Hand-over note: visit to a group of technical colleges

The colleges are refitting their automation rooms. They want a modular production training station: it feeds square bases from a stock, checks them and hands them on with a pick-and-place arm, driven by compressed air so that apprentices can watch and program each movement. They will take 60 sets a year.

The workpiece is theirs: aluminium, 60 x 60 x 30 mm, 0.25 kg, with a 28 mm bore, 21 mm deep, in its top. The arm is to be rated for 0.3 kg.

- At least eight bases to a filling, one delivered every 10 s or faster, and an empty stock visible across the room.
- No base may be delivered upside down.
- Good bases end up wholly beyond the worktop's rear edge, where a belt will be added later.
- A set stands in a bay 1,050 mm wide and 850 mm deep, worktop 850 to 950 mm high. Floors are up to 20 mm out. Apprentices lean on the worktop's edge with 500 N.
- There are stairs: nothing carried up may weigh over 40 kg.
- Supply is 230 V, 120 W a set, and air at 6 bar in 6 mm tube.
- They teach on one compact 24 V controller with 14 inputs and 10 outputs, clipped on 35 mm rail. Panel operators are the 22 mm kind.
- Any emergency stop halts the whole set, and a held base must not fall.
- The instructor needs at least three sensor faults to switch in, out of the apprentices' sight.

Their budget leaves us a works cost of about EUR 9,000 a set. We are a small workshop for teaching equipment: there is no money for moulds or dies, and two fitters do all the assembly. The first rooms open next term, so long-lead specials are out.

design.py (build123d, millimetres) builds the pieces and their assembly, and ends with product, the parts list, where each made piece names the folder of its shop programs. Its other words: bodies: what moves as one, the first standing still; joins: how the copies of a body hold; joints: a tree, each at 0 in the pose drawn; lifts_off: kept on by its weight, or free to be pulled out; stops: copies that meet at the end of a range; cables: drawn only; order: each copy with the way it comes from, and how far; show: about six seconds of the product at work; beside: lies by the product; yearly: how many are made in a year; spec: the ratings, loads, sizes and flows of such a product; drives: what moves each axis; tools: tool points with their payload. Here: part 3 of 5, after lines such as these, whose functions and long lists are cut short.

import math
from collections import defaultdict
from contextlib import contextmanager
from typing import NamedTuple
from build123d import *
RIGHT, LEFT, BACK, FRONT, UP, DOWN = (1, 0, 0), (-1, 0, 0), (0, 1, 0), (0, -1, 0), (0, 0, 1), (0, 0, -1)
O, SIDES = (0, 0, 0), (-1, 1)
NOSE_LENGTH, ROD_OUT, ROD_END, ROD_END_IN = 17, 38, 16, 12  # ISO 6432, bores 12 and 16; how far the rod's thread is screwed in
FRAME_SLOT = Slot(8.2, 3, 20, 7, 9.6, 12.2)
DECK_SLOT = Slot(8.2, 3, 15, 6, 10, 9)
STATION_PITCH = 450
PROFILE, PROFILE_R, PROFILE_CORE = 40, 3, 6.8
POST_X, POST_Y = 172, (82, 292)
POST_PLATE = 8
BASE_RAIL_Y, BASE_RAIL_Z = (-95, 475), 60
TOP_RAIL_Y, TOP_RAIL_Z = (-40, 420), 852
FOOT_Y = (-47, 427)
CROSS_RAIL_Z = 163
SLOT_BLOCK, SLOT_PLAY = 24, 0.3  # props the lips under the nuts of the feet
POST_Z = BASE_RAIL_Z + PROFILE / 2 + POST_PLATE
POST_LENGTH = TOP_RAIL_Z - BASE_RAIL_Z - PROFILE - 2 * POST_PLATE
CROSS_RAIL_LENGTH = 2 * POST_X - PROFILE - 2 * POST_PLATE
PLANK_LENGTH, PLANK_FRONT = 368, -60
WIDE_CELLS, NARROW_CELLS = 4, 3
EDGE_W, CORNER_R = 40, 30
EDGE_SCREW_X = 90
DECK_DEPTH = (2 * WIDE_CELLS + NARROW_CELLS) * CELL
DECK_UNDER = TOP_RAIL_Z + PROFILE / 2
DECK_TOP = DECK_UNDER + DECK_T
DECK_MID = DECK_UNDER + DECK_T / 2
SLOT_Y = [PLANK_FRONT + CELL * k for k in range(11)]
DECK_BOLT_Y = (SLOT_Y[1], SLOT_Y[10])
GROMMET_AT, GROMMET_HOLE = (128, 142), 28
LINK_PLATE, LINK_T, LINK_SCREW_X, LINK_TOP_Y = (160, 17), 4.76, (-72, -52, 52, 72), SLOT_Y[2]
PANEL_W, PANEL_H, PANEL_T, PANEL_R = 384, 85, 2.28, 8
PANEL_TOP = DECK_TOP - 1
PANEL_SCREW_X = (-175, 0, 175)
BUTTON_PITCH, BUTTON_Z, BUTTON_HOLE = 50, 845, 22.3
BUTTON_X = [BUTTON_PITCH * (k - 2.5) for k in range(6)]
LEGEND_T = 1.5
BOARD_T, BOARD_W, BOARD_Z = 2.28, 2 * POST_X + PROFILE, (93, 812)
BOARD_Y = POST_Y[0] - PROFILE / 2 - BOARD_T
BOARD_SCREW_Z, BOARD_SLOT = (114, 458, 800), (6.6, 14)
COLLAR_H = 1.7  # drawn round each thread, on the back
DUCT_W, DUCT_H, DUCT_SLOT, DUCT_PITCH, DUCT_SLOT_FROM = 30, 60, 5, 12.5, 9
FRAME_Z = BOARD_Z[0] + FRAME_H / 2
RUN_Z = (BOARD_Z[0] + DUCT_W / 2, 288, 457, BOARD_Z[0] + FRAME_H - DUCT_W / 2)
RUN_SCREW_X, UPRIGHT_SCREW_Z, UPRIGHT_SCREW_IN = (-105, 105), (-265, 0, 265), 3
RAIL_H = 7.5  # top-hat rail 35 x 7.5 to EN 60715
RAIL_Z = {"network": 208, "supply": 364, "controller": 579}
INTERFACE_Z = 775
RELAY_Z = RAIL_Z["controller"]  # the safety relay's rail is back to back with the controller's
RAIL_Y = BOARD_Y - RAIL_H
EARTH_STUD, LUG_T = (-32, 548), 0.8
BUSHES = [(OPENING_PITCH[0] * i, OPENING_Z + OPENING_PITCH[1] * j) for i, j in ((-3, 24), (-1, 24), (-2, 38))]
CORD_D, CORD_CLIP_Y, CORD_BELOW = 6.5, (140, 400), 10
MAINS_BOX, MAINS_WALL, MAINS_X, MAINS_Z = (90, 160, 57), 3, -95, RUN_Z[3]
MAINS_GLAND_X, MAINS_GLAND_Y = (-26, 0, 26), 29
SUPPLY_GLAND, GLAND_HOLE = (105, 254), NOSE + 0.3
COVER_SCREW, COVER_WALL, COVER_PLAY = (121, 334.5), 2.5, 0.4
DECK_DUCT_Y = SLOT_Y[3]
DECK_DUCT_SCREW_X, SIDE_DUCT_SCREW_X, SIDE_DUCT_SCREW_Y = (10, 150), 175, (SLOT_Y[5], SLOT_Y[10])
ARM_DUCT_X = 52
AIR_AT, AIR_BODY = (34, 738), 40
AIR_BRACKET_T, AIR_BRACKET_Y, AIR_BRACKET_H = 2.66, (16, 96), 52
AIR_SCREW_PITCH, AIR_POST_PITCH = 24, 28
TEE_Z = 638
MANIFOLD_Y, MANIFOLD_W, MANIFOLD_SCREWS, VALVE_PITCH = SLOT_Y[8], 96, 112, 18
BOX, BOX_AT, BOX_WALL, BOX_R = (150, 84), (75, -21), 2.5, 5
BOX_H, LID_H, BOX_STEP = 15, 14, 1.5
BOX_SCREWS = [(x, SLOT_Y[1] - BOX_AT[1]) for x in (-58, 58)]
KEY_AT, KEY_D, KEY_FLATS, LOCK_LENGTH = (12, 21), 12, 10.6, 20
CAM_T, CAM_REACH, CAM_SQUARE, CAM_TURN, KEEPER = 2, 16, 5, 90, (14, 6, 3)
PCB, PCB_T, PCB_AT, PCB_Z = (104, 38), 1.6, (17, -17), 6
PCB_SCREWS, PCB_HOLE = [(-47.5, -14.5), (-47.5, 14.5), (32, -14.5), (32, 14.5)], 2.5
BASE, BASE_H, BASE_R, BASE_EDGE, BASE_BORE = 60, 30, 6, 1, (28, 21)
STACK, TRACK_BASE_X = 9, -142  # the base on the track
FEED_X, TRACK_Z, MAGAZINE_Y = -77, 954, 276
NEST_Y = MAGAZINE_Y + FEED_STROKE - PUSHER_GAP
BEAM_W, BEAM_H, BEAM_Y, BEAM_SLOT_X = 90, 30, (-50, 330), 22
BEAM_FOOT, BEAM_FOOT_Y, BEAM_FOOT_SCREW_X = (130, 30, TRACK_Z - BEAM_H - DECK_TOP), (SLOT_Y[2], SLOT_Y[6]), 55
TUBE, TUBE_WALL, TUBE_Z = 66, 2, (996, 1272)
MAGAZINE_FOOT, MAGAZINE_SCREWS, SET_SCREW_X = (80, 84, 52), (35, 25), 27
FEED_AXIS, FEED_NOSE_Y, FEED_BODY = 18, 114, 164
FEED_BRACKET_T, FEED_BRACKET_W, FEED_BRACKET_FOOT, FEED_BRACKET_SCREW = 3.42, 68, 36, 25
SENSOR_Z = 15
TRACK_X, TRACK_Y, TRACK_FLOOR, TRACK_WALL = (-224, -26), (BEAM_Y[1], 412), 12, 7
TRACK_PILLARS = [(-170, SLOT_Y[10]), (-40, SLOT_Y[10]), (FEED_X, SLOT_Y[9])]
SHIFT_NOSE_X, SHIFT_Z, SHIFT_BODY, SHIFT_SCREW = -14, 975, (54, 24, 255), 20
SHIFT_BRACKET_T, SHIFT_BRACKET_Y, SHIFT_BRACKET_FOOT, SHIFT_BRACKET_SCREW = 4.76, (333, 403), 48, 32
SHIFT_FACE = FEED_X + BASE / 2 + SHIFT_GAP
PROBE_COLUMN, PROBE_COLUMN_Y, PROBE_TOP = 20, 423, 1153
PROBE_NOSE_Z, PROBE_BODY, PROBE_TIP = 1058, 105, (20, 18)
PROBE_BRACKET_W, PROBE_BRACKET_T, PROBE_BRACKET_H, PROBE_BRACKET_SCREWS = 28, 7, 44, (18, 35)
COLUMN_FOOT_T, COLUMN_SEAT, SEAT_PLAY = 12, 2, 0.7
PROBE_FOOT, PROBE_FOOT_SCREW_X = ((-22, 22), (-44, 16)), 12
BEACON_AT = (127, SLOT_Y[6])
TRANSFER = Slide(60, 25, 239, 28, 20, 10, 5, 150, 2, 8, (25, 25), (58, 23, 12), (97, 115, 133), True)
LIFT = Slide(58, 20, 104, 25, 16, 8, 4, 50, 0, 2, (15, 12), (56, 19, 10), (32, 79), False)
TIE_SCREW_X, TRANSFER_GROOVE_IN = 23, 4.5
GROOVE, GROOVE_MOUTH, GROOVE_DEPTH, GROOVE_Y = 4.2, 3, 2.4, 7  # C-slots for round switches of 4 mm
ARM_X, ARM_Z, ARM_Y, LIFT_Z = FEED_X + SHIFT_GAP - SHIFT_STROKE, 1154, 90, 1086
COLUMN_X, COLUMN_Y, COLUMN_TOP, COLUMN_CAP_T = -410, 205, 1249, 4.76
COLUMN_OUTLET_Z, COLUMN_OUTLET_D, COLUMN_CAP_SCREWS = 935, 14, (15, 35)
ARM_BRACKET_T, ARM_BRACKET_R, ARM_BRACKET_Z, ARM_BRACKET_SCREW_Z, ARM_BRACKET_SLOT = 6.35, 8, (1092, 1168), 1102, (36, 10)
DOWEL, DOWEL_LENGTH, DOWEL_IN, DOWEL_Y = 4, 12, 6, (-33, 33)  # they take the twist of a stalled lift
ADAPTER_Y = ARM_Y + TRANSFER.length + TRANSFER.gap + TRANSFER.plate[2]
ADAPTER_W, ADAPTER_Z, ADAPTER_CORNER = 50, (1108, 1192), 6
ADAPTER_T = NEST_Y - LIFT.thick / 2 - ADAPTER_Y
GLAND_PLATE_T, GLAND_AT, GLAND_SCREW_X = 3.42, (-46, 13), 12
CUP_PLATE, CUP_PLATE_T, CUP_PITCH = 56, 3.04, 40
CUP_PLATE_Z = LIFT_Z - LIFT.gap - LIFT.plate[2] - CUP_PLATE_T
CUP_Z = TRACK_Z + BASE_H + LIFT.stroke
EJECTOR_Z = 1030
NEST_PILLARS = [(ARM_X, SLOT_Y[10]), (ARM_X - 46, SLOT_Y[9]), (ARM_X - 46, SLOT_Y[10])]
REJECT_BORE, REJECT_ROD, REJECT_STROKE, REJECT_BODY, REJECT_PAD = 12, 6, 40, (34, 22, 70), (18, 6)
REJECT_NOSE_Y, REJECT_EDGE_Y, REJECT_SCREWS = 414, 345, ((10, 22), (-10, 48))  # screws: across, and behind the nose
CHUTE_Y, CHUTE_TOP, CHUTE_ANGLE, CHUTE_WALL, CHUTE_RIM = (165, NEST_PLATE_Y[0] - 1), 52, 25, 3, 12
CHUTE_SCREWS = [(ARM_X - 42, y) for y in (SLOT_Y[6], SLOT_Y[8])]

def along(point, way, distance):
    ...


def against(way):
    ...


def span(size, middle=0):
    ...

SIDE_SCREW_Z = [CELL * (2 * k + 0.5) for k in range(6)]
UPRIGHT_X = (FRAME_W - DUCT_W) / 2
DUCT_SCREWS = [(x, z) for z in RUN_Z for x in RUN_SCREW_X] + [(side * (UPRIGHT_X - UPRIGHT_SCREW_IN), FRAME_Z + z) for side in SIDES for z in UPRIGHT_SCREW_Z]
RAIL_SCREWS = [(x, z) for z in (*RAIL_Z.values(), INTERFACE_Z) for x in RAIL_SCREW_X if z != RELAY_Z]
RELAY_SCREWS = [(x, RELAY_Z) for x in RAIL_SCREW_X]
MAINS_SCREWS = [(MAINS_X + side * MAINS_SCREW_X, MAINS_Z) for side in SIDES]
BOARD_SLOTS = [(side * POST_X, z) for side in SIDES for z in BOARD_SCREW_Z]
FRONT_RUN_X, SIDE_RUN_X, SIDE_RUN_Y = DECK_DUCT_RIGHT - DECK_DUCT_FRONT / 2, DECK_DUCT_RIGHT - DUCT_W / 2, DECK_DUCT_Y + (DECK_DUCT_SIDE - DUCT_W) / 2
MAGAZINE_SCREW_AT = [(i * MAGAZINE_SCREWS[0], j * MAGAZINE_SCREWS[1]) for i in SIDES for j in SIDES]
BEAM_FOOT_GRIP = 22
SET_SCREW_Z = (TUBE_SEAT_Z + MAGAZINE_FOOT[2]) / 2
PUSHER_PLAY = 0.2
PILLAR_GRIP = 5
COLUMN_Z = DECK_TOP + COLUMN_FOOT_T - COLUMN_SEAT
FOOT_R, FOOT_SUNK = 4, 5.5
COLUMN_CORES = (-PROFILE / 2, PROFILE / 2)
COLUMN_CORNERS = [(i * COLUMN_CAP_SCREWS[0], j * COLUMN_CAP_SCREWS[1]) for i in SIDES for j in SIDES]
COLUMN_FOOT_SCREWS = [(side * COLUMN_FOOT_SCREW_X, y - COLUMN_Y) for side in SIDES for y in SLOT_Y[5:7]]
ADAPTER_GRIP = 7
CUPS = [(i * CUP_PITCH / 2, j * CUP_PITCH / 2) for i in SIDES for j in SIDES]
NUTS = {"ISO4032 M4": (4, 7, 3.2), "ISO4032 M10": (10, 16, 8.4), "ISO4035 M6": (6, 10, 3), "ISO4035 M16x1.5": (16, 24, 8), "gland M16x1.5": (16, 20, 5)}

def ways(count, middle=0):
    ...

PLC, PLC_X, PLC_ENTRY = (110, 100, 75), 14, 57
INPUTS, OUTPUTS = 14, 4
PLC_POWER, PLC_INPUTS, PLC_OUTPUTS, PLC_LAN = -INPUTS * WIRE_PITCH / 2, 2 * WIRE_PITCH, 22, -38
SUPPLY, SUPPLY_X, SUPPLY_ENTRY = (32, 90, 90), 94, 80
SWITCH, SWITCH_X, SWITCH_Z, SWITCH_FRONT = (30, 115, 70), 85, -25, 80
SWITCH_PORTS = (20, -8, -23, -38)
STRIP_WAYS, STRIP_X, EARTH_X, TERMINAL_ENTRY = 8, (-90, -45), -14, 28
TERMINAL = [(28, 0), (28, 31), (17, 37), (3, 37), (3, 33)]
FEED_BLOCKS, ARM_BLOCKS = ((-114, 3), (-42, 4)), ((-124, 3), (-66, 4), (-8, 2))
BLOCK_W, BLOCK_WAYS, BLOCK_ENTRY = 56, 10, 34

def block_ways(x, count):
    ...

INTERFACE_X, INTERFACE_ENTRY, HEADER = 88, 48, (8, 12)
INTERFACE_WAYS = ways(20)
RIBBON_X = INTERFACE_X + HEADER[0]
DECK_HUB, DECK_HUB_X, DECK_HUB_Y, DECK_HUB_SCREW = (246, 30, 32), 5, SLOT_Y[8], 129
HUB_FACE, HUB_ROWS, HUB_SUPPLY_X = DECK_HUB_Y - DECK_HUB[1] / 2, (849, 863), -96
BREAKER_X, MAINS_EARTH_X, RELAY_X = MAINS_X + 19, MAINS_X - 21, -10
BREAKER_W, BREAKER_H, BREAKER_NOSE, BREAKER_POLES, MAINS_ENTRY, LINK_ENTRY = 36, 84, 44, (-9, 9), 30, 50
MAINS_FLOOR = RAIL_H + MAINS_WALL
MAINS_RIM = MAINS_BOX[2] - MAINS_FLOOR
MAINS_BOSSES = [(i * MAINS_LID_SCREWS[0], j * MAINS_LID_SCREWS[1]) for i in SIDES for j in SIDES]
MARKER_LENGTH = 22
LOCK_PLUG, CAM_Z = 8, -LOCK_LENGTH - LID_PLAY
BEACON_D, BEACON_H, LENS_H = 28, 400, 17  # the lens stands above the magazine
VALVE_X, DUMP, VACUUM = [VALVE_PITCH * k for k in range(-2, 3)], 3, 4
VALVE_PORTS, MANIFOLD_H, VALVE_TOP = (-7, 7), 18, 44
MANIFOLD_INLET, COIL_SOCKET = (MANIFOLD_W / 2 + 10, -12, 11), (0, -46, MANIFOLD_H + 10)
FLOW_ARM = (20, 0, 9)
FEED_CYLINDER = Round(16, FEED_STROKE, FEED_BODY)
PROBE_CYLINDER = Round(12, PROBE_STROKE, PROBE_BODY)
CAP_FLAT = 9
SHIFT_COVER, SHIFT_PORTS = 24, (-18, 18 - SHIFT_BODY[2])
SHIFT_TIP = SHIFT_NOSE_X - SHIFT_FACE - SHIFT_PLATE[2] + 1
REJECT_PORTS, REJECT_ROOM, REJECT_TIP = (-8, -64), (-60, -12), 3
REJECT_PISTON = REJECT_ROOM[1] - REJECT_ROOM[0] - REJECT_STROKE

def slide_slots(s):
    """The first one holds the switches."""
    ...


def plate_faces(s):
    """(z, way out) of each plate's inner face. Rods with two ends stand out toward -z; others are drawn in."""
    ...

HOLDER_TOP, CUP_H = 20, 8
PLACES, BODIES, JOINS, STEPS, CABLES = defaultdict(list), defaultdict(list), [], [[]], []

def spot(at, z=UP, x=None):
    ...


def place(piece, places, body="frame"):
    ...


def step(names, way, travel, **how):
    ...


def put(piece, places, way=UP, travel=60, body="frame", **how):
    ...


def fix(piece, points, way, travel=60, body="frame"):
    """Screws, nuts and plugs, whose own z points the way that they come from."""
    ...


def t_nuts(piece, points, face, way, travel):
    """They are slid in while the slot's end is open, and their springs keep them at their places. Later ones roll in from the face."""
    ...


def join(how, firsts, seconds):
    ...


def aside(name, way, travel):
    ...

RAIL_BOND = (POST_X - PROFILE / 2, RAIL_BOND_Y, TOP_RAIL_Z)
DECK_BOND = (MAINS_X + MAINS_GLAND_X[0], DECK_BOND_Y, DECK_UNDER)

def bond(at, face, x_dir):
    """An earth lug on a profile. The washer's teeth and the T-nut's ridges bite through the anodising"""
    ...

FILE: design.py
def build_stand(n, x0):
    xs, h = [x0 + side * POST_X for side in SIDES], PROFILE / 2
    top = POST_Z + POST_LENGTH
    with aside(f"cross rail {n}", UP, POST_LENGTH):
        put("Cross rail", [spot((x0 - CROSS_RAIL_LENGTH / 2, POST_Y[1], CROSS_RAIL_Z), RIGHT)])
        for way in (LEFT, RIGHT):
            end = along((x0, POST_Y[1], CROSS_RAIL_Z), way, CROSS_RAIL_LENGTH / 2)
            fix("Post plate", [end], way)
            fix("Button M8x30", [along(end, way, POST_PLATE + FRAME_SLOT.lip)], way)
    for x, way in zip(xs, (LEFT, RIGHT)):
        put("Rear post", [spot((x, POST_Y[1], POST_Z), UP, BACK)], DOWN, POST_LENGTH)
    if not x0:
        t_nuts("Frame T-nut M4", [(xs[1], POST_Y[1] + h, TEE_Z)], BACK, UP, 220)
    rear = [(x, POST_Y[1]) for x in xs]
    front = [(x, POST_Y[0]) for x in xs]

    def dress(posts):
        for z, way in ((POST_Z, DOWN), (top, UP)):
            fix("Post plate", [(x, y, z) for x, y in posts], way)
            fix("Button M8x30", [along((x, y, z), way, POST_PLATE + FRAME_SLOT.lip) for x, y in posts], way)

    dress(rear)
    rails = put("Base rail", [spot((x, BASE_RAIL_Y[0], BASE_RAIL_Z), BACK, LEFT) for x in xs], FRONT, 420)
    for k, (x, y) in enumerate(front):
        with aside(f"front post {n}.{k + 1}", FRONT, 220):
            put("Front post", [spot((x, y, POST_Z))])
            t_nuts("Frame T-nut M6", [(x, y - h, z) for z in BOARD_SCREW_Z], FRONT, UP, POST_LENGTH)
            if x > x0:
                t_nuts("Frame T-nut M6", [(x + h, y, AIR_AT[1] + side * AIR_POST_PITCH / 2) for side in SIDES], RIGHT, UP, 140)
            dress([(x, y)])
    tops = put("Top rail", [spot((x, TOP_RAIL_Y[0], TOP_RAIL_Z), BACK, LEFT) for x in xs], FRONT, 500)
    clips = [(xs[1] - h, y, TOP_RAIL_Z) for y in CORD_CLIP_Y]
    t_nuts("Frame T-nut M6", [along(RAIL_BOND, RIGHT, x0)], LEFT, BACK, 340)
    t_nuts("Frame T-nut M4", clips, LEFT, BACK, 320)
    bond(along(RAIL_BOND, RIGHT, x0), LEFT, UP)
    put("Cord clip", [spot(p, LEFT, FRONT) for p in clips], LEFT, 30)
    fix("Button M4x8", [along(p, LEFT, 2) for p in clips], LEFT, 30)
    for y, way in zip(FOOT_Y, (FRONT, BACK)):
        put("Slot block", [spot((x, y - SLOT_BLOCK / 2, BASE_RAIL_Z + side * h), BACK, (-side, 0, 0)) for x in xs for side in SIDES], way, 80)
    for held, ends, z in ((rails, BASE_RAIL_Y, BASE_RAIL_Z), (tops, TOP_RAIL_Y, TOP_RAIL_Z)):
        for y, way in zip(ends, (FRONT, BACK)):
            join("press", fix("End cap", [(x, y, z) for x in xs], way, 30), held)


def build_feet(n, x0):
    feet, h = [(x0 + side * POST_X, y) for side in SIDES for y in FOOT_Y], PROFILE / 2
    for k, (x, y) in enumerate(feet):
        with aside(f"foot {n}.{k + 1}", DOWN, 100):
            step(place("Foot base", [spot((x, y, 0))]) + place("Foot stud", [spot((x, y, 0))]), UP, 60)
            fix("Foot nut", [(x, y, BASE_RAIL_Z - h - NUTS["ISO4032 M10"][2])], UP, 100)
    for end, way in zip(FOOT_Y, (FRONT, BACK)):
        for piece, z in (("Foot washer", h), ("Foot nut", h + 2)):
            put(piece, [spot((x, y, BASE_RAIL_Z + z)) for x, y in feet if y == end], path=[along(O, UP, 45), along(O, way, 200)])


LINK_X = [x - STATION_PITCH / 2 for x in LINK_SCREW_X]


def build_deck(n, x0, on_top):
    """on_top: the T-nuts that wait in the top face, by piece."""
    links = [x for x in LINK_X if abs(x - x0) < STATION_PITCH / 2]
    on_top["T-nut M6"] += [(x, LINK_TOP_Y) for x in links]
    half, rear = PLANK_LENGTH / 2, PLANK_FRONT + DECK_DEPTH
    bolts = [(x0 + side * POST_X, y) for side in SIDES for y in DECK_BOLT_Y]
    with aside(f"deck {n}", UP, 60):
        put("Wide plank", [spot((x0 - half, PLANK_FRONT, DECK_MID), RIGHT, BACK)])
        narrow = put("Narrow plank", [spot((x0 - half, SLOT_Y[WIDE_CELLS], DECK_MID), RIGHT, BACK)])
        put("Wide plank", [spot((x0 + half, rear, DECK_MID), LEFT, FRONT)])
        step([name for piece, points in on_top.items() for name in place(piece, [spot((x, y, DECK_TOP)) for x, y in points])], RIGHT, PLANK_LENGTH + 20)
        t_nuts("T-nut M6", [(x, y, DECK_UNDER) for x, y in bolts] + [along(DECK_BOND, RIGHT, x0)], DOWN, RIGHT, PLANK_LENGTH + 20)
        t_nuts("T-nut M4", [(x0 + DECK_HUB_X + side * DECK_HUB_SCREW, DECK_HUB_Y, DECK_UNDER) for side in SIDES], DOWN, RIGHT, PLANK_LENGTH)
        for y, way, run, nuts in ((PLANK_FRONT, FRONT, LEFT, [x0 + x for x in PANEL_SCREW_X]), (rear, BACK, RIGHT, links)):
            put("End edge", [spot(along((x0, y, DECK_MID), run, -half), run, way)], way)
            t_nuts("T-nut M6", [along((x, y, DECK_MID), way, EDGE_W) for x in nuts], way, RIGHT, PLANK_LENGTH + 20)
            fix("Cap M6x45", [along((x0 + side * EDGE_SCREW_X, y, DECK_MID), way, EDGE_W - DECK_SLOT.depth) for side in SIDES], way)
        for side, way in zip(SIDES, (LEFT, RIGHT)):
            edge = put("Side edge", [spot((x0 + side * half, PLANK_FRONT, DECK_MID), BACK, way)], way)
            fix("Cap M6x45", [(x0 + side * (half + EDGE_W - DECK_SLOT.depth), PLANK_FRONT + z, DECK_MID) for z in SIDE_SCREW_Z], way)
            for y, end, facing in ((PLANK_FRONT, FRONT, side), (rear, BACK, -side)):
                join("press", put("Deck corner", [spot((x0 + side * half, y, DECK_MID), (0, 0, facing), way)], end), edge)
        join("snap", fix("Grommet", [(x0 + GROMMET_AT[0], GROMMET_AT[1], DECK_TOP)], UP), narrow)
    fix("Cap M6x35", [(x, y, TOP_RAIL_Z - PROFILE / 2 + FRAME_SLOT.depth) for x, y in bolts], DOWN)
    bond(along(DECK_BOND, RIGHT, x0), DOWN, LEFT)
    hub = put("Deck hub", [spot((x0 + DECK_HUB_X, DECK_HUB_Y, DECK_UNDER))], DOWN)
    join("press", put("Markers 6", [spot((x0 + HUB_SUPPLY_X, HUB_FACE, HUB_ROWS[0]), FRONT)], FRONT, 20), hub)
    fix("Button M4x10", [(x0 + DECK_HUB_X + side * DECK_HUB_SCREW, DECK_HUB_Y, DECK_UNDER - 3) for side in SIDES], DOWN)
    return hub


def lay_ducts(runs, screws, way):
    """runs: (kind, place). The lids go on later."""
    ducts = [put(f"{kind} duct", [where], way, 80)[0] for kind, where in runs]
    fix("Button M4x6" if way == FRONT else "Button M4x8", screws, way, 80)
    return ducts


def close_ducts(runs, ducts, way):
    for (kind, where), duct in zip(runs, ducts):
        under_supply = {"path": [along(O, way, 12), along(O, DOWN, 15), along(O, way, 60)]} if round(where.position.Z) == RUN_Z[1] else {}
        join("snap", put(f"{kind} lid", [where], way, 30, **under_supply), [duct])


def clip(piece, xs, z, rail):
    names = put(piece, [spot((x, RAIL_Y, z)) for x in xs], FRONT, 100)
    join("snap", names, rail)
    return names


def mark(xs, y, z, way, device, sunk=0):
    """One row of markers, for the entries at xs."""
    where = spot((sum(xs) / len(xs), y, z), way, (way[2], 0, 0))
    join("press", put(f"Markers {len(xs)}", [where], path=[along(O, way, 7 + sunk), along(O, FRONT, 100)]), device)


BOARD_REAR = BOARD_Y + BOARD_T
MAINS_Y = BOARD_REAR + COLLAR_H + MAINS_FLOOR


def build_mains(n, x0):
    """Breaker and earth terminals in a closed box; each cable goes in by a gland of its own."""

    def behind(x, y=MAINS_Y):
        return spot((x0 + x, y, MAINS_Z), UP, LEFT)

    with aside(f"mains box {n}", BACK, 60):
        put("Mains box", [behind(MAINS_X)])
        for way in (UP, DOWN):
            seats = [along((x0 + MAINS_X + x, MAINS_Y + MAINS_GLAND_Y, MAINS_Z), way, MAINS_BOX[1] / 2) for x in MAINS_GLAND_X]
            fix("Cable gland", seats, way, 20)
            put("Gland nut", [spot(along(p, way, -MAINS_WALL), against(way)) for p in seats], path=[along(O, way, -6), along(O, BACK, 40)])
    rail = put("Mains rail", [behind(MAINS_X)], BACK, 80)
    fix("Button M4x8", [(x0 + x, MAINS_Y - RAIL_H + 1, z) for x, z in MAINS_SCREWS], BACK, 80)
    for piece, x in (("Breaker", BREAKER_X), ("Earth terminals", MAINS_EARTH_X)):
        join("snap", put(piece, [behind(x)], BACK, 80), rail)
    put("Mains lid", [behind(MAINS_X)], BACK, 40)
    fix("Lid screw", [(x0 + MAINS_X + x, MAINS_Y + MAINS_RIM + MAINS_WALL, MAINS_Z + z) for x, z in MAINS_BOSSES], BACK, 30)


def build_board(n, x0, blocks):
    runs = [("Upright", spot((x0 + side * UPRIGHT_X, BOARD_Y, FRAME_Z), (0, 0, side), (-side, 0, 0))) for side in SIDES]
    runs += [("End", spot((x0, BOARD_Y, RUN_Z[0]), RIGHT, UP)), ("End", spot((x0, BOARD_Y, RUN_Z[3]), LEFT, DOWN))]
    runs += [("Cross", spot((x0, BOARD_Y, z), RIGHT, UP)) for z in RUN_Z[1:3]]
    with aside(f"board {n}", FRONT, 260):
        plate = put("Perforated plate", [spot((x0, BOARD_REAR, 0), FRONT)])
        join("snap", fix("Board bush", [(x0 + x, BOARD_REAR, z) for x, z in BUSHES], BACK), plate)
        fix("Cable gland", [(x0 + SUPPLY_GLAND[0], BOARD_REAR, SUPPLY_GLAND[1])], BACK)
        fix("Gland nut", [(x0 + SUPPLY_GLAND[0], BOARD_Y, SUPPLY_GLAND[1])], FRONT)
        fix("Button M4x8", [(x0 + EARTH_STUD[0], BOARD_Y, EARTH_STUD[1])], FRONT)
        for k, piece in enumerate(("Toothed washer", "Earth lug", "Nut M4")):
            put(piece, [spot((x0 + EARTH_STUD[0], BOARD_REAR + k * LUG_T, EARTH_STUD[1]), BACK, UP)], BACK)
        ducts = lay_ducts(runs, [(x0 + x, BOARD_Y - 2, z) for x, z in DUCT_SCREWS], FRONT)
        rails = {row: put("Device rail", [spot((x0, RAIL_Y, z))], FRONT, 80) for row, z in RAIL_Z.items()}
        top = put("Long device rail", [spot((x0, RAIL_Y, INTERFACE_Z))], FRONT)
        fix("Button M4x6", [(x0 + x, BOARD_Y - 1, z) for x, z in RAIL_SCREWS], FRONT, 80)
        rear = put("Device rail", [spot((x0, BOARD_REAR + RAIL_H, RELAY_Z), UP, LEFT)], BACK)
        fix("Button M4x8", [(x0 + x, BOARD_Y - 1, z) for x, z in RELAY_SCREWS], FRONT, 80)
        fix("Nut M4", [(x0 + x, BOARD_REAR + 1, z) for x, z in RELAY_SCREWS], BACK)
        join("snap", put("Safety relay", [spot((x0 + RELAY_X, BOARD_REAR + RAIL_H, RELAY_Z), UP, LEFT)], BACK), rear)
        build_mains(n, x0)
        for x, wires in blocks:
            mark(block_ways(x0 + x, wires), RAIL_Y - BLOCK_ENTRY, INTERFACE_Z - 17, DOWN, clip("Distribution block", [x0 + x], INTERFACE_Z, top))
        interface = clip("Interface", [x0 + INTERFACE_X], INTERFACE_Z, top)
        for used in (INTERFACE_WAYS[:INPUTS], INTERFACE_WAYS[INPUTS : INPUTS + OUTPUTS]):
            mark([x0 + INTERFACE_X + x for x in used], RAIL_Y - INTERFACE_ENTRY, INTERFACE_Z - 22, DOWN, interface)
        z = RAIL_Z["controller"]
        plc = clip("Controller", [x0 + PLC_X], z, rails["controller"])
        clip("End stop", [x0 + PLC_X + PLC[0] / 2 + 5], z, rails["controller"])
        for count, x, side in ((4, PLC_POWER, 1), (INPUTS, PLC_INPUTS, 1), (OUTPUTS + 2, PLC_OUTPUTS, -1)):
            mark(ways(count, x0 + PLC_X + x), RAIL_Y - PLC_ENTRY, z + side * (PLC[1] / 2 - 8), (0, 0, side), plc, sunk=8)
        join("press", put("Network plug", [spot((x0 + PLC_X + PLC_LAN, RAIL_Y - PLC_ENTRY, z - PLC[1] / 2 + 8), DOWN, RIGHT)], DOWN, 14), plc)
        z = RAIL_Z["supply"]
        supply = clip("Supply", [x0 + SUPPLY_X], z, rails["supply"])
        for count, side in ((4, 1), (3, -1)):
            mark(ways(4, x0 + SUPPLY_X)[:count], RAIL_Y - SUPPLY_ENTRY, z + side * SUPPLY[1] / 2, (0, 0, side), supply)
        for x in STRIP_X:
            strip = clip("Terminals", [x0 + x], z, rails["supply"])
            STEPS[-1][-1]["put"] = strip + place("Bridge", [spot((x0 + x, RAIL_Y - 33, z))]) + place("Plungers", [spot((x0 + x, RAIL_Y - 33, z + side * 13)) for side in SIDES])
            for side in SIDES:
                mark(ways(STRIP_WAYS, x0 + x)[:4], RAIL_Y - TERMINAL_ENTRY, z + side * TERMINAL[0][0], (0, 0, side), strip)
        clip("Earth terminals", [x0 + EARTH_X], z, rails["supply"])
        clip("End stop", [x0 + EARTH_X + 13.5], z, rails["supply"])
        switch = clip("Network switch", [x0 + SWITCH_X], RAIL_Z["network"], rails["network"])
        join("press", put("Network plug", [spot(switch_port(x0, k), FRONT, UP) for k in (2, 3)], FRONT, 30), switch)
        close_ducts(runs, ducts, FRONT)
        # Its back passes below the markers, then it goes up round the supply's end
        put("Supply cover", [spot((x0 + SUPPLY_X, RAIL_Y, RAIL_Z["supply"]))], path=[along(O, DOWN, 20), along(O, FRONT, 120)])
        fix("Button M4x8", [(x0 + COVER_SCREW[0], BOARD_Y - COVER_WALL, COVER_SCREW[1])], FRONT, 100)
    fix("Cap M6x10", [(x0 + x, BOARD_Y, z) for x, z in BOARD_SLOTS], FRONT, 80)
    return interface


def switch_port(x0, k):
    return x0 + SWITCH_X - 2, RAIL_Y - SWITCH_FRONT, RAIL_Z["network"] + SWITCH_Z + SWITCH_PORTS[k]


PANEL_Y = PLANK_FRONT - EDGE_W
OPERATORS = [("Emergency", "mushroom", 0), ("Selector", "knob", 45), ("Start", "cap", 0), ("Stop", "cap", 0), ("Selector", "knob", 45), ("Reset", "cap", 0)]


def build_panel(n, x0):
    face = PANEL_Y - PANEL_T
    with aside(f"panel {n}", FRONT, 120):
        put("Button panel", [spot((x0, PANEL_Y, PANEL_TOP), FRONT)])
        fix("Stop disc", [(x0 + BUTTON_X[0], face, BUTTON_Z)], FRONT)
        fix("Legend", [(x0 + x, face, BUTTON_Z) for x in BUTTON_X[1:]], FRONT)
        for x, (name, head, turn) in zip(BUTTON_X, OPERATORS):
            where = spot((x0 + x, face - LEGEND_T, BUTTON_Z), FRONT)
            step(place(f"{name} bezel", [where]) + place(f"{name} {head}", [where * Rot(0, 0, turn)]), FRONT, 40)
        fix("Contact block", [(x0 + x, PANEL_Y, BUTTON_Z) for x in BUTTON_X], BACK)
    fix("Cap M6x10", [(x0 + x, face, DECK_MID) for x in PANEL_SCREW_X], FRONT)


AIR_X = POST_X + PROFILE / 2 + AIR_BRACKET_T + AIR_BODY / 2
AIR_PORT = AIR_BODY / 2 + 2.5
HAND_VALVE = (AIR_X, AIR_AT[0] - AIR_PORT - 10, AIR_AT[1] - 56)

def build_air_unit(n, x0):
    face, (y, z) = x0 + POST_X + PROFILE / 2, AIR_AT
    with aside(f"air unit {n}", RIGHT, 80):
        put("Air bracket", [spot((face, 0, z), RIGHT)])
        step([place(piece, [spot((x0 + AIR_X, y, z))])[0] for piece in ("Regulator", "Regulator knob", "Bowl")], RIGHT, 40)
        fix("Button M4x10", [(face, y + side * AIR_SCREW_PITCH / 2, z + 12) for side in SIDES], LEFT)
        fix("Fitting", [(x0 + AIR_X, y + AIR_PORT, z)], BACK, 20)
        elbow = put("Inlet elbow", [spot((x0 + AIR_X, y - AIR_PORT, z), FRONT, DOWN)], FRONT, 20)
        valve = step([place(piece, [spot(along(HAND_VALVE, RIGHT, x0))])[0] for piece in ("Hand valve", "Valve knob")], DOWN, 60)
        join("press", valve[:1], elbow)
    fix("Cap M6x10", [(face + AIR_BRACKET_T, POST_Y[0], z + side * AIR_POST_PITCH / 2) for side in SIDES], RIGHT)


FAULT_PLUG = (BOX_AT[0] + PCB_AT[0] + PCB[0] / 2, BOX_AT[1] + PCB_AT[1], DECK_TOP + PCB_Z + PCB_T)


def build_fault_box(n, x0):
    x, y = x0 + BOX_AT[0], BOX_AT[1]
    box = put("Fault box", [spot((x, y, DECK_TOP))])
    fix("Button M4x10", [(x + u, y + v, DECK_TOP + BOX_WALL) for u, v in BOX_SCREWS], UP)
    with aside(f"fault board {n}", UP, 40):
        board = put("Fault board", [spot((x + PCB_AT[0], y + PCB_AT[1], DECK_TOP + PCB_Z))])
        join("solder", put("Fault plug", [spot(along(FAULT_PLUG, RIGHT, x0))]), board)
        join("solder", put("Fault switch", [spot((x + PCB_AT[0], y + PCB_AT[1], FAULT_PLUG[2]))]), board)
    fix("Board screw", [(x + PCB_AT[0] + u, y + PCB_AT[1] + v, DECK_TOP + PCB_Z + PCB_T) for u, v in PCB_SCREWS], UP)
    with aside(f"fault lid {n}", UP, 40):
        cover = put("Fault lid", [spot((x, y, DECK_TOP + BOX_H))])
        at, turning = lock_at(x0), f"lock {n}"
        where = spot(at, UP, (1, 1, 0))
        step(place("Cam lock", [spot(at)]) + place("Lock plug", [where], turning) + ([] if x0 else place("Key", [where], turning)), UP, 40)
        fix("Key nut", [along(at, DOWN, BOX_WALL)], DOWN, 30)
        put("Lock cam", [spot(along(at, UP, CAM_Z))], DOWN, 20, turning)
        fix("Button M3x6", [along(at, UP, CAM_Z - CAM_T)], DOWN, 20, turning)
    join("rests", cover, box)


def lock_at(x0):
    return x0 + BOX_AT[0] + KEY_AT[0], BOX_AT[1] + KEY_AT[1], DECK_TOP + BOX_H + LID_H


def build_valves(x, vacuum):
    places = [spot((x + v, MANIFOLD_Y, DECK_TOP)) for v in VALVE_X]
    last = place("Vacuum valve", [places[VACUUM]]) if vacuum else place("Blanking plate", [places[VACUUM] * Pos(0, 0, MANIFOLD_H)])
    coils = place("Coil", places[: VACUUM + vacuum])
    step(place("Valve", places[:DUMP]) + place("Dump valve", [places[DUMP]]) + last + place("Manifold", [places[len(places) // 2]]) + coils, UP, 60)
    fix("Cap M4x12", [(x + side * MANIFOLD_SCREWS / 2, MANIFOLD_Y, DECK_TOP + 5) for side in SIDES], UP)
    join("press", put("Lead plug", [where * Pos(*COIL_SOCKET) for where in places[: len(coils)]], FRONT, 12), coils)


HUBS = {}


def build_common(n, x0, manifold_x, blocks, on_top, vacuum=False):
    on_top["T-nut M4"] += [(x0 + BOX_AT[0] + x, BOX_AT[1] + y) for x, y in BOX_SCREWS] + [(manifold_x + side * MANIFOLD_SCREWS / 2, MANIFOLD_Y) for side in SIDES]
    build_stand(n, x0)
    HUBS[x0] = build_deck(n, x0, on_top)
    interface = build_board(n, x0, blocks)
    build_feet(n, x0)
    ribbon = put("Ribbon", [spot((x0 + RIBBON_X, RAIL_Y - 32, INTERFACE_Z + HEADER[1]))], in_place="threaded")
    join("press", interface + HUBS[x0], ribbon)
    build_panel(n, x0)
    build_air_unit(n, x0)
    build_fault_box(n, x0)
    build_valves(manifold_x, vacuum)


def flow_controls(points, face, arms, body="frame"):
    """Gives each one's tube socket, and the way that this faces."""
    put("Flow control", [spot(p, face, arm) for p, arm in zip(points, arms)], face, 20, body)
    return [(along(along(p, face, FLOW_ARM[2]), arm, FLOW_ARM[0]), arm) for p, arm in zip(points, arms)]


def cylinder(name, where, way, travel, body):
    return step(place(f"{name} cylinder", [where]) + place(f"{name} piston", [where], body), way, travel)


def band_switches(name, c, where, way, barrel):
    zs = (-32, 34 - c.body)
    join("snap", put(f"{name} switch", [where * Pos(0, 0, z) for z in zs], way, 25), barrel[:1])


SOCKETS, SWITCH_LEADS = {}, defaultdict(list)


def groove_switches(name, where, slot, heights, end, barrel, body="frame"):
    """Two switches, slid into a C-slot (x, y, turn) from its end at z = end, the deeper one first."""
    for z in sorted(heights, key=lambda z: -abs(z - end)):
        at, beyond = (where * Location((*slot[:2], h), slot[2]) for h in (z, end + math.copysign(14, end - z)))
        path = [tuple(round(v, 2) for v in move) for move in (beyond.position - at.position, (beyond * Pos(10, 0, 0)).position - beyond.position)]
        join("clamp", put("Groove switch", [at], body=body, path=path), barrel[:1])
    SWITCH_LEADS[name] = [tuple((where * Pos(*slot[:2], z + side)).position) for z, side in zip(sorted(heights), (7, -7))]


FEED_MANIFOLD_X, ARM_MANIFOLD_X = 42, -STATION_PITCH - 100
FEED_AT = (FEED_X, FEED_NOSE_Y, TRACK_Z + FEED_AXIS)
PROBE_AT = (FEED_X, NEST_Y, PROBE_NOSE_Z)
SHIFT_AT = (SHIFT_NOSE_X, NEST_Y, SHIFT_Z)
BEAM_SCREWS = [(FEED_X + side * BEAM_FOOT_SCREW_X, y) for side in SIDES for y in BEAM_FOOT_Y]
SHIFT_SCREWS = [(SHIFT_NOSE_X - SHIFT_BRACKET_T + SHIFT_BRACKET_SCREW, y) for y in SLOT_Y[9:11]]
PROBE_SCREWS = [(FEED_X + side * PROBE_FOOT_SCREW_X, SLOT_Y[10]) for side in SIDES]
SHIFT_SWITCH_Z = (14 + SHIFT_COVER - SHIFT_BODY[2], -14 - SHIFT_COVER)


def build_feeder():
    under = TRACK_Z - BEAM_H
    with aside("feeder", UP, 100):
        put("Feed beam", [spot((FEED_X, BEAM_Y[0], TRACK_Z - BEAM_H / 2), BACK, LEFT)])
        feet = [(FEED_X + side * BEAM_SLOT_X, y) for side in SIDES for y in BEAM_FOOT_Y]
        t_nuts("T-nut M6", [(x, y, under) for x, y in feet], DOWN, FRONT, 300)
        screws = [(FEED_X + side * BEAM_SLOT_X, FEED_NOSE_Y + FEED_BRACKET_T - FEED_BRACKET_SCREW) for side in SIDES]
        t_nuts("T-nut M4", [(x, y, TRACK_Z) for x, y in screws], UP, FRONT, 200)
        put("Beam foot", [spot((FEED_X, y, DECK_TOP)) for y in BEAM_FOOT_Y], DOWN)
        fix("Cap M6x30", [(x, y, under - BEAM_FOOT_GRIP) for x, y in feet], DOWN)
        with aside("feed cylinder", UP, 60):
            put("Feed bracket", [spot((FEED_X, FEED_NOSE_Y + FEED_BRACKET_T, TRACK_Z), UP, BACK)])
            where = spot(FEED_AT, BACK, UP)
            barrel = cylinder("Feed", where, FRONT, 60, "pusher")
            fix("Nose nut", [along(FEED_AT, BACK, FEED_BRACKET_T)], BACK)
            rear = FEED_NOSE_Y + ROD_OUT - ROD_END_IN
            fix("Thin nut M6", [(FEED_X, rear - 3, FEED_AT[2])], BACK, 30, "pusher")
            put("Pusher", [spot((FEED_X, rear, TRACK_Z + PUSHER_PLAY))], BACK, 30, "pusher")
            band_switches("Feed", FEED_CYLINDER, where, RIGHT, barrel)
            SOCKETS["feed"] = flow_controls([(FEED_X, FEED_NOSE_Y + z, FEED_AT[2] + CAP_FLAT) for z in FEED_CYLINDER.ports], UP, (RIGHT, BACK))
        fix("Button M4x10", [(x, y, TRACK_Z + FEED_BRACKET_T) for x, y in screws], UP)
        put("Magazine foot", [spot((FEED_X, MAGAZINE_Y, TRACK_Z))])
        put("Clamp bar", [spot((FEED_X, MAGAZINE_Y + side * MAGAZINE_SCREWS[1], under - LINK_T)) for side in SIDES], DOWN)
        fix("Cap M4x45", [(FEED_X + x, MAGAZINE_Y + y, under - LINK_T) for x, y in MAGAZINE_SCREW_AT], DOWN)
        fix("Stock sensor", [(FEED_X - MAGAZINE_FOOT[0] / 2, MAGAZINE_Y, TRACK_Z + SENSOR_Z)], LEFT)
    fix("Cap M6x30", [(x, y, DECK_TOP + BEAM_FOOT_GRIP) for x, y in BEAM_SCREWS], UP)


def stand_magazine():
    put("Magazine tube", [spot((FEED_X, MAGAZINE_Y, TUBE_Z[0]))])
    fix("Set screw M4x8", [(FEED_X + side * SET_SCREW_X, MAGAZINE_Y - TUBE / 2 - 8, TRACK_Z + SET_SCREW_Z) for side in SIDES], FRONT, 20)


def build_shift():
    put("Shift bracket", [spot((SHIFT_NOSE_X - SHIFT_BRACKET_T, NEST_Y, DECK_TOP))])
    fix("Cap M6x12", [(x, y, DECK_TOP + SHIFT_BRACKET_T) for x, y in SHIFT_SCREWS], UP, 40)
    where = spot(SHIFT_AT, LEFT, FRONT)
    barrel = cylinder("Shift", where, RIGHT, 60, "shifter")
    fix("Cap M5x16", [(SHIFT_NOSE_X - SHIFT_BRACKET_T, NEST_Y + side * SHIFT_SCREW, SHIFT_Z) for side in SIDES], LEFT)
    put("Shift plate", [spot((SHIFT_NOSE_X - SHIFT_TIP + 1, NEST_Y, SHIFT_Z), LEFT, FRONT)], LEFT, 30, "shifter")
    fix("Cap M6x16", [(SHIFT_FACE + 6.5, NEST_Y, SHIFT_Z)], LEFT, 40, "shifter")
    side = NEST_Y - SHIFT_BODY[0] / 2
    groove_switches("shift", where, ((SHIFT_BODY[0] - 1) / 2, -GROOVE_Y, 0), SHIFT_SWITCH_Z, -SHIFT_BODY[2], barrel)
    SOCKETS["shift"] = flow_controls([(SHIFT_NOSE_X - z, side, SHIFT_Z) for z in SHIFT_PORTS], FRONT, (RIGHT, LEFT))


def build_plate(piece, x, pillars):
    fix("Pillar", [(px, py, DECK_TOP) for px, py in pillars], UP, 20)
    put(piece, [spot((x, NEST_Y, TRACK_Z))])
    fix("Cap M6x60", [(px, py, TRACK_Z - TRACK_FLOOR + PILLAR_GRIP) for px, py in pillars], UP, 80)


PROBE_FACE = PROBE_COLUMN_Y - PROBE_COLUMN / 2


def build_probe():
    with aside("probe column", UP, 60):
        put("Probe foot", [spot((FEED_X, PROBE_COLUMN_Y, DECK_TOP))])
        column = put("Probe column", [spot((FEED_X, PROBE_COLUMN_Y, COLUMN_Z))])
        fix("Button M5x16", [(FEED_X, PROBE_COLUMN_Y, DECK_TOP + FOOT_SUNK)], DOWN)
        t_nuts("Small T-nut", [(FEED_X, PROBE_FACE, PROBE_NOSE_Z - z) for z in PROBE_BRACKET_SCREWS], FRONT, UP, 150)
        join("press", fix("Probe cap", [(FEED_X, PROBE_COLUMN_Y, PROBE_TOP)], UP), column)
    fix("Cap M6x20", [(x, y, DECK_TOP + COLUMN_FOOT_T) for x, y in PROBE_SCREWS], UP, 40)


def hang_probe():
    put("Probe bracket", [spot((FEED_X + PROBE_BRACKET_W / 2, PROBE_FACE, PROBE_NOSE_Z), LEFT, FRONT)], RIGHT)
    fix("Cap M4x12", [(FEED_X, PROBE_FACE - PROBE_BRACKET_T, PROBE_NOSE_Z - z) for z in PROBE_BRACKET_SCREWS], FRONT, 30)
    where = spot(PROBE_AT, DOWN, RIGHT)
    barrel = cylinder("Probe", where, UP, 60, "probe")
    fix("Nose nut", [along(PROBE_AT, DOWN, PROBE_BRACKET_T)], DOWN, 35)
    top = PROBE_NOSE_Z - ROD_OUT + ROD_END_IN
    fix("Thin nut M6", [(FEED_X, NEST_Y, top + 3)], DOWN, 20, "probe")
    put("Probe tip", [spot((FEED_X, NEST_Y, top - PROBE_TIP[1]))], DOWN, 20, "probe")
    band_switches("Probe", PROBE_CYLINDER, where, FRONT, barrel)
    SOCKETS["probe"] = flow_controls([(FEED_X + CAP_FLAT, NEST_Y, PROBE_NOSE_Z - z) for z in PROBE_CYLINDER.ports], RIGHT, (UP, UP))


def build_feed_station():
    duct_screws = [(x, DECK_DUCT_Y) for x in DECK_DUCT_SCREW_X] + [(SIDE_DUCT_SCREW_X, y) for y in SIDE_DUCT_SCREW_Y]
    build_common(1, 0, FEED_MANIFOLD_X, FEED_BLOCKS, {"T-nut M6": BEAM_SCREWS + SHIFT_SCREWS + PROBE_SCREWS + TRACK_PILLARS + [BEACON_AT], "T-nut M4": list(duct_screws)})
    put("Tee", [spot((POST_X + 12, POST_Y[1] + PROFILE / 2, TEE_Z), BACK, LEFT)], BACK)
    fix("Button M4x10", [(POST_X, POST_Y[1] + PROFILE / 2 + 4, TEE_Z)], BACK)
    runs = [("Front", spot((FRONT_RUN_X, DECK_DUCT_Y, DECK_TOP), RIGHT, BACK)), ("Side", spot((SIDE_RUN_X, SIDE_RUN_Y, DECK_TOP), BACK, LEFT))]
    close_ducts(runs, lay_ducts(runs, [(x, y, DECK_TOP + 2) for x, y in duct_screws], UP), UP)
    step(place("Beacon", [spot((*BEACON_AT, DECK_TOP))]) + place("Beacon lens", [spot((*BEACON_AT, DECK_TOP + BEACON_H))]), UP, 30)
    build_feeder()
    build_probe()
    build_plate("Track", FEED_X, TRACK_PILLARS)
    build_shift()
    hang_probe()
    stand_magazine()


def build_slide(name, s, where, fixed, moving):
    """The slide lies along its own z. It comes as one unit, and gets its switches and fittings here."""

    def at(x, y, z):
        return tuple((where * Pos(x, y, z)).position)

    def way(*v):
        return tuple(round(b - a) for a, b in zip(at(0, 0, 0), at(*v)))

    def on(z, out):
        return where * Pos(0, 0, z) * Rot(90 - 90 * out, 0, 0)

    barrel = place(f"{name} body", [where], fixed)
    unit = barrel + place(f"{name} rod", [where * Pos(x, 0, 0) for x in span(s.pitch)], moving)
    unit += place("Tie plate" if s.through else "Lift plate", [on(*face) for face in plate_faces(s)], moving)
    unit += place(f"{name} screw", [on(*face) * Pos(x, 0, s.plate[2] - s.screw - 0.5) for face in plate_faces(s) for x in span(s.pitch)], moving)
    step(unit + place("Stop bolt", [on(0, -1), on(s.length, 1)] * s.through, fixed), UP, 60)
    groove_switches(name, where, slide_slots(s)[0], s.middles, 0 if s.through else s.length, barrel, fixed)
    narrow, wide = [at(s.width / 2, 0, z) for z in s.ports], [at(0, s.thick / 2, z) for z in s.ports]
    if s.through:
        fix("Port plug", wide, way(0, 1, 0), 20, fixed)
        SOCKETS[name] = flow_controls(narrow, way(1, 0, 0), (way(0, 0, 1), way(0, 0, -1)), fixed)
    else:
        fix("Port plug", narrow, way(1, 0, 0), 20, fixed)
        SOCKETS[name] = flow_controls(wide, way(0, 1, 0), (tuple(Vector(-1, 0, 1).normalized()), LEFT), fixed)
    return barrel


CUP_TOP = CUP_PLATE_Z + CUP_PLATE_T
HEAD_GLAND = (ARM_X + GLAND_AT[0], ADAPTER_Y + GLAND_AT[1], ADAPTER_Z[1] + GLAND_PLATE_T)
COLUMN_GLAND = (COLUMN_X, COLUMN_Y, COLUMN_TOP + COLUMN_CAP_T)
EJECTOR_AT = (COLUMN_X - PROFILE / 2, COLUMN_Y + COLUMN_CORES[0], EJECTOR_Z)


def build_arm():
    # All screws of carriage and head go in with medium threadlocker
    face = COLUMN_X + PROFILE / 2

    def dowels(x, z, way, into):
        join("press", fix("Dowel", [along((x, COLUMN_Y + y, z), way, -DOWEL_IN) for y in DOWEL_Y], way, 20), into)

    with aside("column", UP, 60):
        put("Column foot", [spot((COLUMN_X, COLUMN_Y, DECK_TOP))])
        column = put("Column", [spot((COLUMN_X, COLUMN_Y, COLUMN_Z))])
        fix("Button M8x25", [(COLUMN_X, COLUMN_Y + y, DECK_TOP + FOOT_SUNK) for y in COLUMN_CORES], DOWN)
        t_nuts("Frame T-nut M6", [(face, COLUMN_Y + y, ARM_BRACKET_SCREW_Z) for y in COLUMN_CORES], RIGHT, UP, 170)
        t_nuts("Frame T-nut M4", [EJECTOR_AT], LEFT, UP, 250)
        dowels(face, ARM_BRACKET_SCREW_Z, RIGHT, column)
        put("Column cap", [spot((COLUMN_X, COLUMN_Y, COLUMN_TOP))])
        join("snap", fix("Column bush", [(COLUMN_X - PROFILE / 2, COLUMN_Y, COLUMN_OUTLET_Z)], LEFT), column)
        fix("Button M4x12", [(COLUMN_X + x, COLUMN_Y + y, COLUMN_GLAND[2]) for x, y in COLUMN_CORNERS], UP)
        fix("Conduit gland", [COLUMN_GLAND], UP)
    fix("Cap M6x20", [(COLUMN_X + x, COLUMN_Y + y, DECK_TOP + COLUMN_FOOT_T) for x, y in COLUMN_FOOT_SCREWS], UP)
    where = spot(EJECTOR_AT, LEFT, BACK)
    ejector = put("Ejector", [where], LEFT)
    fix("Button M4x10", [along(EJECTOR_AT, LEFT, 4)], LEFT)
    join("press", put("Vacuum switch", [where], FRONT, 20), ejector)
    with aside("arm", RIGHT, 60):
        barrel = build_slide("Transfer", TRANSFER, spot((ARM_X, ARM_Y, ARM_Z), BACK, UP), "frame", "carriage")
        dowels(ARM_X - TRANSFER.thick / 2, ARM_Z, LEFT, barrel)
        put("Arm bracket", [spot((face, COLUMN_Y, ARM_Z))], LEFT)
        fix("Cap M4x16", [(ARM_X - TRANSFER.thick / 2 - ARM_BRACKET_T, ARM_Y + z, ARM_Z) for z in TRANSFER.mounts], LEFT, 40)
    fix("Cap M6x16", [(face + ARM_BRACKET_T, COLUMN_Y + y, ARM_BRACKET_SCREW_Z) for y in COLUMN_CORES], RIGHT)
    put("Adapter", [spot((ARM_X, ADAPTER_Y, ARM_Z), BACK, LEFT)], BACK, 40, "carriage")
    fix("Cap M4x16", [(ARM_X, ADAPTER_Y + ADAPTER_GRIP, ARM_Z + side * TIE_SCREW_X) for side in SIDES], BACK, 40, "carriage")
    with aside("lift", BACK, 80):
        build_slide("Lift", LIFT, spot((ARM_X, NEST_Y, LIFT_Z)), "carriage", "head")
        with aside("cups", DOWN, 60):
            put("Cup plate", [spot((ARM_X, NEST_Y, CUP_PLATE_Z))], body="head")
            points = [(ARM_X + x, NEST_Y + y) for x, y in CUPS]
            holders = put("Cup holder", [spot((x, y, CUP_TOP)) for x, y in points], UP, 60, "head")
            fix("Thin nut M6", [(x, y, CUP_PLATE_Z) for x, y in points], DOWN, 50, "head")
            cups = put("Cup", [spot((x, y, CUP_Z)) for x, y in points], DOWN, 20, "head")
            join("press", cups, holders)
            join("press", fix("Tube plug", [(points[0][0] - 5, points[0][1], CUP_TOP + HOLDER_TOP)], LEFT, 20, "head"), holders[:1])
        fix("Cap M4x12", [(ARM_X + side * TIE_SCREW_X, NEST_Y, CUP_PLATE_Z) for side in SIDES], DOWN, 40, "head")
    fix("Cap M4x30", [(ARM_X, NEST_Y + LIFT.thick / 2, LIFT_Z + z) for z in LIFT.mounts], BACK, 60, "carriage")
    with aside("head gland", UP, 40):
        put("Gland plate", [spot((ARM_X, ADAPTER_Y, ADAPTER_Z[1]))], body="carriage")
        fix("Conduit gland", [HEAD_GLAND], UP, 30, "carriage")
        fix("Nose nut", [along(HEAD_GLAND, DOWN, GLAND_PLATE_T)], DOWN, 30, "carriage")
    fix("Button M4x10", [(ARM_X + side * GLAND_SCREW_X, ADAPTER_Y + ADAPTER_T / 2, HEAD_GLAND[2]) for side in SIDES], UP, 30, "carriage")


REJECT_AT = (ARM_X, REJECT_NOSE_Y, TRACK_Z + TRACK_WALL + REJECT_BODY[1] / 2)
NEST_SENSOR_AT = (ARM_X, NEST_Y + TRANSFER.stroke, TRACK_Z - TRACK_FLOOR)


def build_reject():
    put("Reject chute", [spot((ARM_X, 0, DECK_TOP))])
    fix("Button M4x10", [(x, y, DECK_TOP + CHUTE_WALL) for x, y in CHUTE_SCREWS], UP)
    where, (x, y, z) = spot(REJECT_AT, FRONT, LEFT), REJECT_AT
    with aside("reject", UP, 40):
        barrel = cylinder("Reject", where, UP, 40, "rejector")
        fix("Reject pad", [along(REJECT_AT, FRONT, REJECT_TIP)], FRONT, 20, "rejector")
        middles = [REJECT_ROOM[0] + REJECT_PISTON / 2 + k * REJECT_STROKE for k in (0, 1)]
        groove_switches("reject", where, (REJECT_BODY[0] / 2, GROOVE_Y, 0), middles, -REJECT_BODY[2], barrel)
        SOCKETS["reject"] = flow_controls([(x - REJECT_BODY[0] / 2, y - port, z) for port in REJECT_PORTS], LEFT, (BACK, tuple(Vector(0, -1, 1).normalized())))
    fix("Cap M4x30", [(x - u, y + v, z + REJECT_BODY[1] / 2) for u, v in REJECT_SCREWS], UP, 40)


def build_arm_station():
    x0 = -STATION_PITCH
    duct_screws = [(x0 + ARM_DUCT_X + x, DECK_DUCT_Y) for x in RUN_SCREW_X]
    on_top = {"T-nut M6": [(COLUMN_X + x, COLUMN_Y + y) for x, y in COLUMN_FOOT_SCREWS] + NEST_PILLARS, "T-nut M4": duct_screws + CHUTE_SCREWS}
    build_common(2, x0, ARM_MANIFOLD_X, ARM_BLOCKS, on_top, vacuum=True)
    runs = [("Cross", spot((x0 + ARM_DUCT_X, DECK_DUCT_Y, DECK_TOP), RIGHT, BACK))]
    close_ducts(runs, lay_ducts(runs, [(x, y, DECK_TOP + 2) for x, y in duct_screws], UP), UP)
    build_plate("Nest plate", ARM_X, NEST_PILLARS)
    fix("Nest sensor", [NEST_SENSOR_AT], DOWN, 20)
    build_reject()
    build_arm()


build_arm_station()
build_feed_station()
# Two links, each with two screws in either deck: the one on top levels the decks, the one behind lines them up
for y, z, face in ((LINK_TOP_Y, DECK_TOP, UP), (PLANK_FRONT + DECK_DEPTH + EDGE_W, DECK_MID, BACK)):
    put("Link plate", [spot((-STATION_PITCH / 2, y, z), face)], face, 20)
    fix("Cap M6x12", [along((x, y, z), face, LINK_T) for x in LINK_X], face, 20)
put("Base", [spot((FEED_X, MAGAZINE_Y, TRACK_Z))], UP, 340, "fed base")
put("Base", [spot((TRACK_BASE_X, NEST_Y, TRACK_Z))], UP, 100, "shifted base")
stack = [put("Base", [spot((FEED_X, MAGAZINE_Y, TRACK_Z + BASE_H * k))], UP, 340)[0] for k in range(1, STACK)]
join("rests", stack[1:], stack[:-1])
put("Base", [spot((ARM_X, NEST_Y, CUP_Z - BASE_H))], BACK, 100, "head")
MAINS_PLUG = (-30, 540, 18)
put("Mains plug", [spot(along(MAINS_PLUG, RIGHT, x0), RIGHT) for x0 in (0, -STATION_PITCH)])


# ---------------------------------------------------------------- wires and tubes

BLUE, BROWN, EARTH, GREY, PATCH, AIR = "#1d4f9c plastic", "#6b4226 plastic", "#a9c23a plastic", "#808388 plastic", "#e9e8e0 plastic", "black rubber"
NEUTRAL, CORD = "#7fb2e5 plastic", "#55585c plastic"
WIRE, TUBE_D, MAIN_TUBE, STRIPPED = 2, 4, 6, 5.8
LEAD, FAULT_LEAD = 3.2, 4.5  # sheathed leads of two to four cores, and of ten
ON_DECK, IN_SLOT = DECK_TOP + 4, DECK_TOP + DUCT_SLOT_FROM + 5
BEHIND = BOARD_REAR + RAIL_H + MAINS_ENTRY


def bends(points, r, body="frame"):
    """Points and directions along straight runs, with each corner rounded to r, or as far as its runs allow."""
    p = [Vector(q) for q in points]
    p = [q for q, last in zip(p, [None] + p) if last is None or (q - last).length > 0.1]
    runs = [b - a for a, b in zip(p, p[1:])]
    ways = [run.normalized() for run in runs]
    need = [0] + [r * math.tan(math.radians(a.get_angle(b)) / 2) for a, b in zip(ways, ways[1:])] + [0]
    room = [run.length / max(a + b, 1e-6) for run, a, b in zip(runs, need, need[1:])]
    stations = [(p[0], ways[0])]
    for k in range(1, len(p) - 1):
        cut = need[k] * min(1, room[k - 1], room[k])
        stations += [(p[k] - ways[k - 1] * cut, ways[k - 1]), (p[k] + ways[k] * cut, ways[k])]
    stations.append((p[-1], ways[-1]))
    kept = [s for s, last in zip(stations, [None] + stations) if last is None or (s[0] - last[0]).length > 0.5]
    return [[body, [round(v, 2) for v in at], [round(v, 3) for v in way]] for at, way in kept]


def cable(d, finish, *parts):
    CABLES.append({"d": d, "finish": finish, "through": [station for part in parts for station in part]})


def lay(d, finish, points, r=0, x0=0):
    cable(d, finish, bends([along(p, RIGHT, x0) for p in points], r or 3.2 * d))


def slot_x(x):
    return DUCT_PITCH * round(x / DUCT_PITCH)


def upright_slot(z):
    return FRAME_Z + slot_x(z - FRAME_Z)


def tap_off(end, run, y, z_run=None):
    """From a terminal (x, y, z), out of its marker and through the nearest slot, into the duct run at that height."""
    x, front, z = end
    way = 1 if run > z else -1
    wall, free = run - way * DUCT_W / 2, z + way * (MARKER_LENGTH + 3)
    sideways = [(slot_x(x), y, wall - way * 4)] if way * (wall - free) > 8 else [(slot_x(x), y, wall - way)]
    return [(x, front, z - way * STRIPPED), (x, front, free), *sideways, (slot_x(x), y, z_run or run)]
